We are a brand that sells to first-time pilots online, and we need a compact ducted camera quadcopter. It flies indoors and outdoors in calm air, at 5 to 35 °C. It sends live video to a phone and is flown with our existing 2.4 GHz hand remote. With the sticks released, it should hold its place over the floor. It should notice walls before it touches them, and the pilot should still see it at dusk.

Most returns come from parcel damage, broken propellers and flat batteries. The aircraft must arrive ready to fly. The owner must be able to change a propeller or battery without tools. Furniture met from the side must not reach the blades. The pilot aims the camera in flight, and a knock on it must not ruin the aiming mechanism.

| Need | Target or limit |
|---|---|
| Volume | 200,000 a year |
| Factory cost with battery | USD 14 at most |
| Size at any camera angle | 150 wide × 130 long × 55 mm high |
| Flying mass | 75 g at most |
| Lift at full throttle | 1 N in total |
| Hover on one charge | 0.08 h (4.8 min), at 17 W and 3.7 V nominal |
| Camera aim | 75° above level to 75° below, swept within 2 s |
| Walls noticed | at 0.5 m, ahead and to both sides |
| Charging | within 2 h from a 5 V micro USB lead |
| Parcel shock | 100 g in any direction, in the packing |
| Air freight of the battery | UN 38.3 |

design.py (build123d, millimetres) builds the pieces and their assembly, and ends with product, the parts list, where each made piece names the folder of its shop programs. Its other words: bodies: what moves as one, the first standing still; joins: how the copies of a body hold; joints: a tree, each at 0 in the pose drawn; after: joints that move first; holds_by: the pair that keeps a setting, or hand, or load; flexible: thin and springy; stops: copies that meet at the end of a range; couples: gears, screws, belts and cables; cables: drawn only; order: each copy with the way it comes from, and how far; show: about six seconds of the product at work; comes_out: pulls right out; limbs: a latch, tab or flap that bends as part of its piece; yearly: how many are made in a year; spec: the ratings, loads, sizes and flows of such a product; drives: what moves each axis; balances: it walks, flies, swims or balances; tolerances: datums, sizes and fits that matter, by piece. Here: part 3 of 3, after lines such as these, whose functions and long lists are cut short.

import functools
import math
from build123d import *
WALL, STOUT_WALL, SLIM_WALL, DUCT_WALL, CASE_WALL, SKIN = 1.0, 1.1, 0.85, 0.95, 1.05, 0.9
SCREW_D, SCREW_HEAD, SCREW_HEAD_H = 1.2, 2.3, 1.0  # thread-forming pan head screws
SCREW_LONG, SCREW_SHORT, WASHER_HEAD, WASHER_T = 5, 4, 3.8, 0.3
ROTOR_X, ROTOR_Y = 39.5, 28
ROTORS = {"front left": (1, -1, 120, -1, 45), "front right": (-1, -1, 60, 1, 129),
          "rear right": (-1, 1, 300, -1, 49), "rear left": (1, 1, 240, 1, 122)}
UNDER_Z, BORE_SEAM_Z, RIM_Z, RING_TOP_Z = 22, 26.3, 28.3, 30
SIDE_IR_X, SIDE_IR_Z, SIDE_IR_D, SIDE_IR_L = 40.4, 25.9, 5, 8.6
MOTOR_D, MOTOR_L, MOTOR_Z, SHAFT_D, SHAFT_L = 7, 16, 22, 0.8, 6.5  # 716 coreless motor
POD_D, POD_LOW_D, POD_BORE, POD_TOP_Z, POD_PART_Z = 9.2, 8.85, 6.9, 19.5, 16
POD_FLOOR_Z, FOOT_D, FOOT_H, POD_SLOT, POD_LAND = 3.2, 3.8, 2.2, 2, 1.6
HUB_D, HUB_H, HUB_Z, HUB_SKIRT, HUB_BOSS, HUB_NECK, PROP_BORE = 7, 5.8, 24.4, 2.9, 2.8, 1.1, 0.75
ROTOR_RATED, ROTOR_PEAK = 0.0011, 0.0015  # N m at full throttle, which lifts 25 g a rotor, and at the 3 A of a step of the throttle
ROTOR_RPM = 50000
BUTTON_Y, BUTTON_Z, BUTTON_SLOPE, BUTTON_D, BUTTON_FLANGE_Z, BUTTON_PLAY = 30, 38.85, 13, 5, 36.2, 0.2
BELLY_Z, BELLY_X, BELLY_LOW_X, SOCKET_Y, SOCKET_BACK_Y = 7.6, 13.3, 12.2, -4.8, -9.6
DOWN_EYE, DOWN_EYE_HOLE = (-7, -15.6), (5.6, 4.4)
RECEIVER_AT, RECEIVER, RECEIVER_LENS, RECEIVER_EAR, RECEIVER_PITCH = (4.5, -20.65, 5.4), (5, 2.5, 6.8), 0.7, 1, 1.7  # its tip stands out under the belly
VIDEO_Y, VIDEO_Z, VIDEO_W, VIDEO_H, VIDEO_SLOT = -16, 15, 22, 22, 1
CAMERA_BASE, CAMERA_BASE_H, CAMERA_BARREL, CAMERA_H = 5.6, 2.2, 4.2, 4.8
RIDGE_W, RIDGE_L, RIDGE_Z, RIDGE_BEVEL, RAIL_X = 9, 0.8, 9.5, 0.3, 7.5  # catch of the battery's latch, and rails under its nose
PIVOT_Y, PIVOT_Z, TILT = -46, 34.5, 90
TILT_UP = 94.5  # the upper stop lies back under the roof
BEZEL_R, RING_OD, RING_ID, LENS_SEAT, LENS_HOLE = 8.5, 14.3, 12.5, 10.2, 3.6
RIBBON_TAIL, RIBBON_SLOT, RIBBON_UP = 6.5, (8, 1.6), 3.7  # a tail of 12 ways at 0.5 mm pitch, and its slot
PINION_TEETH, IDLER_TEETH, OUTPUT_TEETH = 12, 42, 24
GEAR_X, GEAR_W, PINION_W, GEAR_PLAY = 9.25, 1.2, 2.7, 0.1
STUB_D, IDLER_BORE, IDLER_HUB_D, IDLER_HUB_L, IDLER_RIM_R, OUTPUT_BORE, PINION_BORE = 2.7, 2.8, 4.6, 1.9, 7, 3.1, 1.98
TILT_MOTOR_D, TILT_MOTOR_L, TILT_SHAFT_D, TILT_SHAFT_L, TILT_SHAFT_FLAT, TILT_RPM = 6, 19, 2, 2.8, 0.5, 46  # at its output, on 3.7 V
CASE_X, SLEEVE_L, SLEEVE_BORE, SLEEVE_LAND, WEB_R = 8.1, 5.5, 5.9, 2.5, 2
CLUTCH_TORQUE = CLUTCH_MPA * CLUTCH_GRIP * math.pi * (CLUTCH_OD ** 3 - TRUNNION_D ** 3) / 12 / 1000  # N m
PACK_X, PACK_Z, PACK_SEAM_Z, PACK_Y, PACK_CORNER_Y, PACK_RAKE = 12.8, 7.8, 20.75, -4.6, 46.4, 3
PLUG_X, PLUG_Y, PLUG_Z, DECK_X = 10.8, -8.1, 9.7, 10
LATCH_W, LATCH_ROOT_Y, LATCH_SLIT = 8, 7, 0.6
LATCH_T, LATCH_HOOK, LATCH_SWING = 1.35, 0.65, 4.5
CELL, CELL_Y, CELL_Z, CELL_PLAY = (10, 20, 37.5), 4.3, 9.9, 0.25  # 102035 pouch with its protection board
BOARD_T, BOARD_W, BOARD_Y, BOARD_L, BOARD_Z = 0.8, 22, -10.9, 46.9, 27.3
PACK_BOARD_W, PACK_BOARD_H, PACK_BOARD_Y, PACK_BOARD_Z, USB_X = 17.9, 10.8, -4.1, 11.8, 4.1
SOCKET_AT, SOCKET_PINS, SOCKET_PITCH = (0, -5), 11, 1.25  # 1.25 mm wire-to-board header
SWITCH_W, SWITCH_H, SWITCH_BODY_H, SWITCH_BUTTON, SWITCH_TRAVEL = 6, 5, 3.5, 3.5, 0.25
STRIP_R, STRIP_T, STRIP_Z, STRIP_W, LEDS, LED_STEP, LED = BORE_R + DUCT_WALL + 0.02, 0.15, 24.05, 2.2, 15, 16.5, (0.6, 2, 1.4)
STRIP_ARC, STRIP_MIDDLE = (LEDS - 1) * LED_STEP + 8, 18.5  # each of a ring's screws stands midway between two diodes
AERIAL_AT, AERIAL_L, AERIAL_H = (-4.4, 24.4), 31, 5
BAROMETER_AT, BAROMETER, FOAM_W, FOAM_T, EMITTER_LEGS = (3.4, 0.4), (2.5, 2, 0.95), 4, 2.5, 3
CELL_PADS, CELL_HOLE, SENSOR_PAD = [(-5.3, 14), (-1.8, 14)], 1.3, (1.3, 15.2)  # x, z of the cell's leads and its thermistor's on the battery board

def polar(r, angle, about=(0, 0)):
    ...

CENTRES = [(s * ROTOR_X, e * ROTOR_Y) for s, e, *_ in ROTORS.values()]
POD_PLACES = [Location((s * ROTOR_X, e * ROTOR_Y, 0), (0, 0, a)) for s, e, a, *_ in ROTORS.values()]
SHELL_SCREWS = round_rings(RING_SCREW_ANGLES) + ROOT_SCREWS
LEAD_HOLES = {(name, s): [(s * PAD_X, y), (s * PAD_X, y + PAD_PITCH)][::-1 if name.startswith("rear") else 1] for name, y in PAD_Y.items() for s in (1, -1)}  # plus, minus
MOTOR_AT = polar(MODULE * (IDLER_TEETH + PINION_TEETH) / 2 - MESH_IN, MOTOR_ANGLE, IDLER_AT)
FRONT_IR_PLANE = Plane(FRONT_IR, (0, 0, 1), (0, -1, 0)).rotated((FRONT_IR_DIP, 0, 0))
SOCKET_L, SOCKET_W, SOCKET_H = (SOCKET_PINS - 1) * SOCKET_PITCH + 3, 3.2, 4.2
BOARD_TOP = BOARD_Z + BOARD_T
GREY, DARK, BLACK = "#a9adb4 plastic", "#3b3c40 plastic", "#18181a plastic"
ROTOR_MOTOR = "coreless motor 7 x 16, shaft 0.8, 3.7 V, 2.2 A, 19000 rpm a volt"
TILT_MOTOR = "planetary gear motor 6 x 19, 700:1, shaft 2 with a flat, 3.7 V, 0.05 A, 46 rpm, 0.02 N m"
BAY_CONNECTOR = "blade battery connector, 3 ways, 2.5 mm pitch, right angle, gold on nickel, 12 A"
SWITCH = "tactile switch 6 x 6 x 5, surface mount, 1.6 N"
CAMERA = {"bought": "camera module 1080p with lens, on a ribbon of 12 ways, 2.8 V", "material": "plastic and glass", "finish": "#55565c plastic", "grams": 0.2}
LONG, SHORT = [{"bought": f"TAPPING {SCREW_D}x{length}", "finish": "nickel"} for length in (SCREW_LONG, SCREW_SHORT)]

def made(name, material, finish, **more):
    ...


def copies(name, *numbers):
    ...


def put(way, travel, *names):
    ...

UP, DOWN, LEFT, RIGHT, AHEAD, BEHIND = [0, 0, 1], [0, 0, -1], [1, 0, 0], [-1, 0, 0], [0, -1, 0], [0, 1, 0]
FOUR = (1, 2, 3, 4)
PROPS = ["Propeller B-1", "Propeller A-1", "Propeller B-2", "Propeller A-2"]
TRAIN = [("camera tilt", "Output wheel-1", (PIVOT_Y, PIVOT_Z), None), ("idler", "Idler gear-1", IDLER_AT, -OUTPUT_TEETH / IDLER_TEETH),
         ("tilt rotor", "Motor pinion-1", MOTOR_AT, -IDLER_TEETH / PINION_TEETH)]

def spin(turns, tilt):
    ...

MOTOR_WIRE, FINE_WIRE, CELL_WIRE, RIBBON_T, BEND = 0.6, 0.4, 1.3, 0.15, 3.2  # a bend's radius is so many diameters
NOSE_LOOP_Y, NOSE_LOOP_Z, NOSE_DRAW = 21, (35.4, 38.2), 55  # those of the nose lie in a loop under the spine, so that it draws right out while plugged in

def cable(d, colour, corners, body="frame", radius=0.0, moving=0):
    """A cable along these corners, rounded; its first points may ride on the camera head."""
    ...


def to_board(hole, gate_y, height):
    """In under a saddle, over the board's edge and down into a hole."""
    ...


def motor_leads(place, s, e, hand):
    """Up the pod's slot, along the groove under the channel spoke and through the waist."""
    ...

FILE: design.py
def strip_leads(s, e):
    end = STRIP_MIDDLE - STRIP_ARC / 2 + 0.6
    holes = LEAD_HOLES["rear strip" if e > 0 else "front strip", s]
    for k, (hole, colour) in enumerate(zip(holes, ("red", "black"))):
        x, y = polar(STRIP_R + STRIP_T + FINE_WIRE / 2, end, (ROTOR_X, ROTOR_Y))
        z = STRIP_Z + 0.6 + k
        yield cable(FINE_WIRE, colour, [(s * x, e * y, z), (s * (x - 2), e * (y + 0.3), z), (s * 26, e * 3.2, z), (s * 19, 4.2 + 3 * e, z),
                                        *(to_board(hole, 14 - k, 2.25 - 0.45 * k) if e > 0 else to_board(hole, hole[1] - 1, 1.8))])


def emitter_leads(s):
    for e, hole, colour in zip((-1, 1), LEAD_HOLES["emitter", s], ("yellow", "black")):
        leg, z = SIDE_IR_X - EMITTER_LEGS, SIDE_IR_Z
        yield cable(FINE_WIRE, colour, [(s * leg, e * 1.25, z), (s * (leg - 2), e * 1.25, z), (s * 31.5, e * 2.2, z), (s * 27, e * 2.2, z), (s * 19, 4.4 + e * 0.7, z + 0.6),
                                        *to_board(hole, hole[1] - 1.2, 1.25)])


def nose_lead(pin, colour, *onward):
    """From a pin of the nose plug, round its loop and forward through the bulkhead."""
    x, y, (low, high) = SOCKET_AT[0] + (pin - (SOCKET_PINS + 1) / 2) * SOCKET_PITCH, SOCKET_AT[1], NOSE_LOOP_Z
    return cable(FINE_WIRE, colour, [(x, y, BOARD_TOP + SOCKET_H + 1), (x, y, low), (x, NOSE_LOOP_Y, low), (x, NOSE_LOOP_Y, high), (x, y - 2, high), *onward])


# Supply rails
#   VBAT 3.7 V, 6 A in hover, 9.5 A at full throttle and 12.5 A in a step of it: the pouch cell (12 A for good, cut off at 16), by two leads to the battery board,
#     through the outer blades of the bay connector to the main board's inner planes. The return passes a 2 milliohm shunt, by which the controller holds the sum to 12.5 A
#     and stops the motors when a jammed rotor keeps the sum 15% over what the throttles ask for half a second
#   3.0 V, 0.3 A: regulator U1, for the controller, gyroscope, barometer, radio, bridge, current amplifier and infrared receiver
#   VIDEO 3.7 V, 0.25 A: switch Q1, by pins 11 and 10 of the nose plug to the video module
#   VBUS 5 V, 0.4 A: the micro USB socket, for the charger on the battery board, which reads the cell's thermistor by a third lead and charges from 0 to 45 C only
# Loads and sensors
#   rotor motors, 2.2 A each at full throttle and 3 A at their peak: switches Q3 to Q6, by a pair of leads through each channel spoke
#   tilt motor, 0.05 A: bridge U7, by pins 1 and 2 of the nose plug. The pilot aims by the live video; at the head's stops the clutch slips
#   light strips, 55 mA each: switch Q2, by two pairs of leads from each waist
#   infrared emitters, 14 mA each: outputs PB0, PB4 and PC6 of the controller, by pins 4 and 3 of the nose plug and by a pair of leads from each waist.
#     The duty of their 38 kHz carrier sets the reach to 0.8 m
#   infrared receiver, under the belly and behind all three sleeved beams: an input of the controller, by pins 5 to 7 of the nose plug
#   front and down cameras: the video module, by a ribbon each; it reports the optical flow by pins 8 and 9 of the nose plug
#   power button: starts the regulator, which the controller then holds on; pressed again, the controller stops the motors and lets go, and only 2 uA flow
VIDEO_FRONT, VIDEO_BACK, VIDEO_TOP = VIDEO_Y - 0.95, VIDEO_Y + BOARD_T / 2, VIDEO_Z + VIDEO_H
RIBBON_Z, SENSOR_Y, TILT_MOTOR_X = PIVOT_Z + RIBBON_UP, PIVOT_Y - LENS_SEAT + CAMERA_H, CASE_X - TILT_MOTOR_L
OVER_VIDEO, UNDER_VIDEO, BEHIND_VIDEO, BEFORE_VIDEO = NOSE_LOOP_Z[1], VIDEO_Z - 1.7, VIDEO_Y + 2.9, VIDEO_Y - 2.2
CABLES = [
    *[lead for place, (s, e, _, hand, _) in zip(POD_PLACES, ROTORS.values()) for lead in (*motor_leads(place, s, e, hand), *strip_leads(s, e))],
    *emitter_leads(1), *emitter_leads(-1),
    *[nose_lead(pin, colour, (x, BEHIND_VIDEO, OVER_VIDEO), (x, y, OVER_VIDEO), (TILT_MOTOR_X - 1.35, y, z), (TILT_MOTOR_X - 1.35, MOTOR_AT[0], z), (TILT_MOTOR_X, MOTOR_AT[0], z))
      for pin, colour, x, y, z in ((1, "red", -8.6, BEFORE_VIDEO, MOTOR_AT[1] - 1.2), (2, "blue", -8, BEFORE_VIDEO - 0.6, MOTOR_AT[1]))],
    *[nose_lead(pin, colour, (x, BEHIND_VIDEO, OVER_VIDEO), (x, BEHIND_VIDEO, UNDER_VIDEO), (x, BEFORE_VIDEO - 1, UNDER_VIDEO), (x, BEFORE_VIDEO - 1, leg.Z),
                (x, leg.Y, leg.Z), leg)
      for pin, colour, x, s in ((3, "black", -1.3, 1), (4, "yellow", -0.5, -1)) for leg in [FRONT_IR_PLANE.from_local_coords((s * 1.25, -0.25, 0.5 - EMITTER_LEGS))]],
    *[nose_lead(pin, colour, (x, BEHIND_VIDEO, OVER_VIDEO), (x, BEFORE_VIDEO, OVER_VIDEO), (x, BEFORE_VIDEO, 24), (x, RECEIVER_AT[1] + 0.4, 19),
                (x, RECEIVER_AT[1] + 0.4, RECEIVER_AT[2] + RECEIVER[2] + EMITTER_LEGS))
      for pin, colour in ((5, "yellow"), (6, "black"), (7, "red")) for x in [RECEIVER_AT[0] + (pin - 6) * RECEIVER_PITCH]],
    *[nose_lead(pin, colour, (x, BEHIND_VIDEO, OVER_VIDEO), (x, BEHIND_VIDEO, 30), (x, VIDEO_BACK, 30))
      for pin, colour, x in ((8, "white", 7), (9, "green", 7.8), (10, "black", 8.6), (11, "red", 9.4))],
    # The front ribbon hangs in a loop behind the head, which it pays out as the head tilts.
    cable(RIBBON_T, "#c8781e", [(0, SENSOR_Y, PIVOT_Z), (0, PIVOT_Y - 2, PIVOT_Z), (0, PIVOT_Y + 3, RIBBON_Z), (0, PIVOT_Y + 11.5, RIBBON_Z), (0, PIVOT_Y + 11.5, 27.5),
                                (0, PIVOT_Y + 15.5, 27.5), (0, PIVOT_Y + 15.5, 40), (0, VIDEO_FRONT, 40), (0, VIDEO_FRONT, VIDEO_TOP - 1)], radius=2, moving=6),
    cable(RIBBON_T, "#c8781e", [(DOWN_EYE[0], y, z) for y, z in ((VIDEO_FRONT, BELLY_Z + 0.2 + CAMERA_H), (VIDEO_FRONT, 13.6), (VIDEO_Y - 3, 15.8), (VIDEO_FRONT, 18), (VIDEO_FRONT, VIDEO_Z + 4))], radius=1.5),
    *[cable(d, colour, [(x, CELL_Y, z), (x, PACK_BOARD_Y + BOARD_T, z)], "battery")
      for (x, z), d, colour in zip([*CELL_PADS, SENSOR_PAD], (CELL_WIRE, CELL_WIRE, FINE_WIRE), ("red", "black", "white"))],
    # Quarter-wave aerials of the radio and the video module
    cable(FINE_WIRE, "grey", [(*AERIAL_AT, BOARD_TOP - 0.4), (*AERIAL_AT, BOARD_TOP + AERIAL_H), (AERIAL_AT[0], AERIAL_AT[1] - AERIAL_L + AERIAL_H, BOARD_TOP + AERIAL_H)]),
    cable(FINE_WIRE, "grey", [(10, VIDEO_Y - BOARD_T / 2, 23), (10, BEFORE_VIDEO, 23), (9, BEFORE_VIDEO, 40.8), (28 - AERIAL_L, BEFORE_VIDEO, 40.8)]),
]

product = {
    "name": "GT3 mini camera quadcopter",
    "yearly": 200000,
    "balances": True,
    "pieces": {
        **made("Lower frame", "ABS", GREY), **made("Upper shell", "ABS", GREY), **made("Nose cover", "ABS", GREY), **made("Belly tray", "ABS", GREY),
        **made("Motor cap", "PP", GREY), **made("Power button", "ABS", GREY), **made("Battery tub", "ABS", GREY), **made("Battery lid", "ABS", GREY),
        **made("Head front", "ABS", DARK), **made("Head rear", "ABS", DARK), **made("Lens ring", "ABS", "chrome"), **made("Lens plate", "ABS", BLACK),
        **made("Propeller A", "PP", "#26272b plastic"), **made("Propeller B", "PP", "#26272b plastic"),
        **made("Gear case", "PA6", BLACK), **made("Clutch washer", "foam", "black foam"),  # silicone sponge
        **made("Motor pinion", "PA6", "white plastic"), **made("Idler gear", "acetal (POM)", BLACK), **made("Output wheel", "PA6", BLACK),
        **made("Status window", "PC", BLACK), **made("Barometer foam", "foam", "black foam"), **made("Cell foam", "foam", "black foam"),
        **made("Main board", "FR4", "green"), **made("Battery board", "FR4", "green"),
        "Bay connector": {"bought": BAY_CONNECTOR, "material": "PA6", "finish": BLACK, "grams": 0.16},
        "Bay contact": {"bought": BAY_CONNECTOR, "material": "brass", "finish": "gold", "grams": 0.07},
        "Battery socket": {"bought": "socket for a blade battery connector, 3 ways, 2.5 mm pitch, upright, gold on nickel, 12 A", "material": "PA6 and phosphor bronze", "finish": BLACK, "grams": 0.22},
        "Rotor motor": {"bought": ROTOR_MOTOR, "material": "steel, nickel plated", "finish": "nickel", "grams": 2.47},
        "Rotor motor shaft": {"bought": ROTOR_MOTOR, "material": "stainless steel", "finish": "steel", "grams": 0.08},
        "Tilt motor": {"bought": TILT_MOTOR, "material": "steel and plastic", "finish": "nickel", "grams": 1.25},
        "Tilt motor shaft": {"bought": TILT_MOTOR, "material": "plastic", "finish": BLACK, "grams": 0.03},
        "Light strip": {"bought": "flexible LED strip, 15 blue diodes with resistors, 3.7 V 0.2 W, self-adhesive", "material": "polyimide", "finish": "#6f7dff plastic", "grams": 0.15, "flexible": True},
        "Side emitter": {"bought": "infrared LED in a black sleeve of 5 mm, shut behind, 940 nm, 1.3 V, 0.03 W", "material": "epoxy", "finish": BLACK, "grams": 0.25},
        "Front emitter": {"bought": "infrared LED with a beam of 20 degrees in a black sleeve of 4 mm, shut behind, 940 nm, 1.3 V, 0.03 W", "material": "epoxy", "finish": BLACK, "grams": 0.12},
        "Infrared receiver": {"bought": "infrared receiver 38 kHz, wide angle, 3 leads, 3.0 V, 0.4 mA", "material": "epoxy", "finish": BLACK, "grams": 0.2},
        "Front camera": CAMERA, "Down camera": CAMERA,
        "Video module": {"bought": "Wi-Fi video and optical flow module for two cameras, 3.7 V 0.8 W", "material": "FR4", "finish": "#1d2430 plastic", "grams": 1.3},
        "Battery cell": {"bought": "lithium polymer pouch cell 102035, 3.7 V, 600 mAh, 20 C, with 16 A protection board and 10 k thermistor", "material": "lithium polymer", "finish": "aluminium", "grams": 14.3},
        "Warning label": {"bought": "printed self-adhesive label 20 x 28: Keep fingers, hair and eyes clear of the propellers. Take the battery out before touching a propeller.",
                          "material": "polypropylene film", "finish": "yellow plastic", "grams": 0.06},
        "Barometer": {"bought": "pressure sensor BMP280, LGA-8, 3.0 V", "material": "silicon and steel", "finish": "nickel", "grams": 0.012},
        "Nose socket": {"bought": "wire-to-board header, 11 ways, 1.25 mm pitch, upright", "material": "PA6", "finish": "white plastic", "grams": 0.2},
        "Nose plug": {"bought": "crimp plug, 11 ways, 1.25 mm pitch, keyed", "material": "PA6", "finish": "white plastic", "grams": 0.13},
        "Power switch": {"bought": SWITCH, "material": "PA6", "finish": BLACK, "grams": 0.25},
        "Power switch plunger": {"bought": SWITCH, "material": "POM", "finish": BLACK, "grams": 0.03},
        "Idler screw": {"bought": f"thread-forming screw {SCREW_D} x {SCREW_SHORT} with a washer head", "material": "steel", "finish": "nickel", "grams": 0.07,
                        "threads": [{"male": True, "d": SCREW_D, "pitch": -0.5, "from": [0, 0, 0], "to": [0, 0, -SCREW_SHORT]}]},
        "Shell screw": SHORT, "Board screw": SHORT, "Ear screw": LONG, "Nose screw": LONG, "Gear screw": LONG, "Battery screw": LONG,
    },
    "tolerances": {  # the bores that grip are tight over their whole band
        "Lower frame": {"features": [{"at": [*at, MOTOR_Z - MOTOR_L + POD_LAND / 2], "d": POD_BORE, "size": [-0.03, 0.06]} for at in CENTRES]},
        **{name: {"features": [{"at": [0, 0, HUB_SKIRT], "d": PROP_BORE, "size": [-0.05, 0.01]}]} for name in ("Propeller A", "Propeller B")},
        "Gear case": {"features": [{"at": [*MOTOR_AT, CASE_X - SLEEVE_LAND / 2], "d": SLEEVE_BORE, "size": [-0.08, 0]}]},
        "Motor pinion": {"features": [{"at": [0, 0, PINION_W / 2], "d": PINION_BORE, "size": [-0.07, 0]}]},
    },
    "bodies": {
        "frame": ["Lower frame-1"],
        **{f"{name} rotor": [f"Rotor motor shaft-{n}", prop] for n, name, prop in zip(FOUR, ROTORS, PROPS)},
        "head": ["Head front-1", "Head rear-1", "Lens ring-1", "Lens plate-1", "Front camera-1"],
        "camera tilt": ["Output wheel-1", "Clutch washer-1"],
        **{name: [copy] for name, copy, *_ in TRAIN[1:-1]},
        "tilt rotor": ["Tilt motor shaft-1", "Motor pinion-1"],
        "button": ["Power button-1", "Power switch plunger-1"],
        "battery": ["Battery tub-1", "Battery lid-1", "Battery cell-1", "Cell foam-1", "Battery board-1", "Battery socket-1", *copies("Battery screw", *FOUR), "Warning label-1"],
    },
    "joins": [
        *[[f"Rotor motor-{n}", "Lower frame-1", "press"] for n in FOUR],
        *[[f"Motor cap-{n}", "Lower frame-1", "snap"] for n in FOUR],
        *[[prop, f"Rotor motor shaft-{n}", "press"] for n, prop in zip(FOUR, PROPS)],  # on the plain shaft, so that the owner can change them
        *[[f"Light strip-{n}", "Lower frame-1", "glue"] for n in FOUR],  # their adhesive backs
        *[[c, "Lower frame-1", "glue"] for c in copies("Side emitter", 1, 2)],
        *[[c, "Main board-1", "solder"] for c in (*copies("Bay contact", 1, 2, 3), "Nose socket-1", "Power switch-1", "Barometer-1")],
        ["Battery socket-1", "Battery board-1", "solder"],
        ["Nose plug-1", "Nose socket-1", "press"],  # the plug's friction lock, which a hand undoes
        ["Barometer foam-1", "Barometer-1", "glue"],  # a dab beside the vent, which stays open
        ["Status window-1", "Upper shell-1", "glue"],  # its adhesive rim
        ["Nose cover-1", "Upper shell-1", "snap"],
        *[[c, "Belly tray-1", "glue"] for c in ("Down camera-1", "Front emitter-1", "Infrared receiver-1", "Video module-1")],
        *[[c, "Head front-1", "glue"] for c in ("Head rear-1", "Lens ring-1", "Lens plate-1", "Front camera-1")],
        ["Clutch washer-1", "Output wheel-1", "glue"], ["Cell foam-1", "Battery cell-1", "glue"], ["Warning label-1", "Battery tub-1", "glue"],  # their adhesive faces
        ["Motor pinion-1", "Tilt motor shaft-1", "press"], ["Tilt motor-1", "Gear case-1", "press"],
    ],

    "joints": [
        *[{"name": f"{name} rotor", "type": "hinge", "on": "frame", "moves": f"{name} rotor", "at": [*at, MOTOR_Z], "axis": UP} for name, at in zip(ROTORS, CENTRES)],
        {"name": "camera tilt", "type": "hinge", "on": "frame", "moves": "camera tilt", "at": [0, PIVOT_Y, PIVOT_Z], "axis": LEFT, "range": [-TILT_UP, TILT]},
        {"name": "clutch", "type": "hinge", "on": "camera tilt", "moves": "head", "at": [0, PIVOT_Y, PIVOT_Z], "axis": LEFT, "range": [-TILT_UP, TILT],
         "holds_by": ["Clutch washer-1", "Head front-1"]},
        *[{"name": name, "type": "hinge", "on": "frame", "moves": name, "at": [GEAR_X, *at], "axis": LEFT} for name, _, at, _ in TRAIN[1:]],
        {"name": "button", "type": "slide", "on": "frame", "moves": "button", "at": [0, BUTTON_Y, BUTTON_Z], "axis": DOWN, "range": [0, SWITCH_TRAVEL],
         "holds_by": ["Power switch plunger-1", "Power switch-1"]},
        {"name": "battery", "type": "slide", "on": "frame", "moves": "battery", "at": [0, 20, UNDER_Z], "axis": BEHIND, "range": [0, 62], "comes_out": True,
         "after": {"latch": LATCH_SWING}, "holds_by": ["Battery tub-1", "Belly tray-1"]},
    ],
    "stops": [{"joint": "camera tilt", "at": TILT, "between": ["Head front-1", "Belly tray-1"]},
              {"joint": "camera tilt", "at": -TILT_UP, "between": ["Head front-1", "Nose cover-1"]}],
    "limbs": [{"name": "latch", "of": "Battery tub-1", "box": [[-LATCH_W / 2 - 0.2, PLUG_Y + WALL + 0.3, PACK_Z - 1], [LATCH_W / 2 + 0.2, LATCH_ROOT_Y - 0.1, RIDGE_Z + 1.1]],
               "at": [0, LATCH_ROOT_Y, PACK_Z + WALL / 2], "axis": RIGHT, "range": [0, LATCH_SWING]}],
    "couples": [{"follows": name, "drive": before[0], "ratio": ratio, "between": [copy, before[1]]} for before, (name, copy, _, ratio) in zip(TRAIN, TRAIN[1:])],
    "drives": [
        *[{"joint": f"{name} rotor", "by": [f"Rotor motor-{n}", f"Rotor motor shaft-{n}"], "rated": ROTOR_RATED, "peak": ROTOR_PEAK, "speed": 6 * ROTOR_RPM} for n, name in zip(FOUR, ROTORS)],
        {"joint": "camera tilt", "by": ["Tilt motor-1", "Tilt motor shaft-1"], "rated": round(0.7 * CLUTCH_TORQUE, 4), "peak": round(CLUTCH_TORQUE, 4),  # what the clutch passes
         "speed": 6 * TILT_RPM * PINION_TEETH / OUTPUT_TEETH},
    ],
    "cables": CABLES,
    "order": [
        {"group": "clutch", "steps": [{"put": ["Output wheel-1"]}, put(RIGHT, 5, "Clutch washer")]},
        {"group": "head", "steps": [{"put": ["Head front-1"]}, put(BEHIND, 15, "Front camera"), put(BEHIND, 10, "Head rear"), put(AHEAD, 5, "Lens plate"),
                                    put(AHEAD, 5, "Lens ring"), put(LEFT, 6, "@clutch")]},
        {"group": "tilt drive", "steps": [{"put": ["Gear case-1"]}, put(RIGHT, 12, "Tilt motor", "Tilt motor shaft"), put(LEFT, 10, "Motor pinion"), put(LEFT, 10, "Idler gear"),
                                          put(LEFT, 10, "Idler screw")]},
        {"group": "camera unit", "steps": [{"put": ["@tilt drive"]}, put(AHEAD, 10, "@head")]},  # the two go into the tray with their teeth in mesh
        {"group": "nose", "steps": [{"put": ["Belly tray-1"]}, put(UP, 30, "Down camera", "Front emitter", "Infrared receiver"),
                                    put(UP, 25, "Video module"), put(UP, 25, "@camera unit"), put(UP, 25, "Gear screw"), put(UP, 25, "Nose cover"),
                                    put(DOWN, 30, *copies("Nose screw", 1, 2, 3))]},
        {"group": "board", "steps": [{"put": ["Main board-1"]}, put(UP, 8, "Power switch", "Power switch plunger"), put(UP, 8, "Barometer"), put(UP, 8, "Nose socket"),
                                     put(DOWN, 8, "Bay connector", *copies("Bay contact", 1, 2, 3)), put(UP, 8, "Barometer foam"), put(UP, 10, "Power button")]},
        {"group": "battery board", "steps": [{"put": ["Battery board-1"]}, put(AHEAD, 8, "Battery socket")]},
        {"group": "battery", "steps": [{"put": ["Battery tub-1"]}, put(UP, 15, "@battery board", "Battery cell"),  # the cell's leads are soldered before the two go in
                                       put(UP, 10, "Cell foam"), put(UP, 10, "Battery lid"), put(UP, 10, *copies("Battery screw", *FOUR)), put(DOWN, 5, "Warning label")]},
        {"put": ["Lower frame-1"]},
        *[put(UP, 25, f"Rotor motor-{n}", f"Rotor motor shaft-{n}") for n in FOUR],
        put(UP, 16, *copies("Motor cap", *FOUR)), put(UP, 10, *copies("Light strip", *FOUR)), put(UP, 10, *copies("Side emitter", 1, 2)),
        put(UP, 15, "@board"), put(UP, 10, *copies("Board screw", 1, 2)),
        put(UP, 10, "Nose plug"),  # from above, with the shell off and the nose lying ahead on its leads
        put(UP, 25, "Upper shell"), put(DOWN, 30, *copies("Shell screw", *range(1, len(SHELL_SCREWS) + 2))), put(UP, 5, "Status window"),
        put(AHEAD, NOSE_DRAW, "@nose"), put(DOWN, 30, *copies("Ear screw", 1, 2)), put(UP, 10, *PROPS), put(BEHIND, 65, "@battery"),
    ],
    "show": [
        {"move": {"button": SWITCH_TRAVEL}, "seconds": 0.3}, {"move": {"button": 0}, "light": True, "seconds": 0.3},
        {"move": spin(4, 0), "seconds": 1.2},
        {"move": spin(11, TILT), "seconds": 1.3, "steady": True},
        {"move": spin(22, -TILT), "seconds": 2, "steady": True},
        {"move": spin(28, 0), "seconds": 1.2, "steady": True},
    ],
    "spec": {
        "size": [136, 114, 47],
        "grams": 69,
        "volts": 3.7, "watts": 23, "run_hours": 0.08,
        "loads": [{"on": f"Rotor motor-{n}", "newtons": 0.25, "way": UP} for n in FOUR],
    },
}
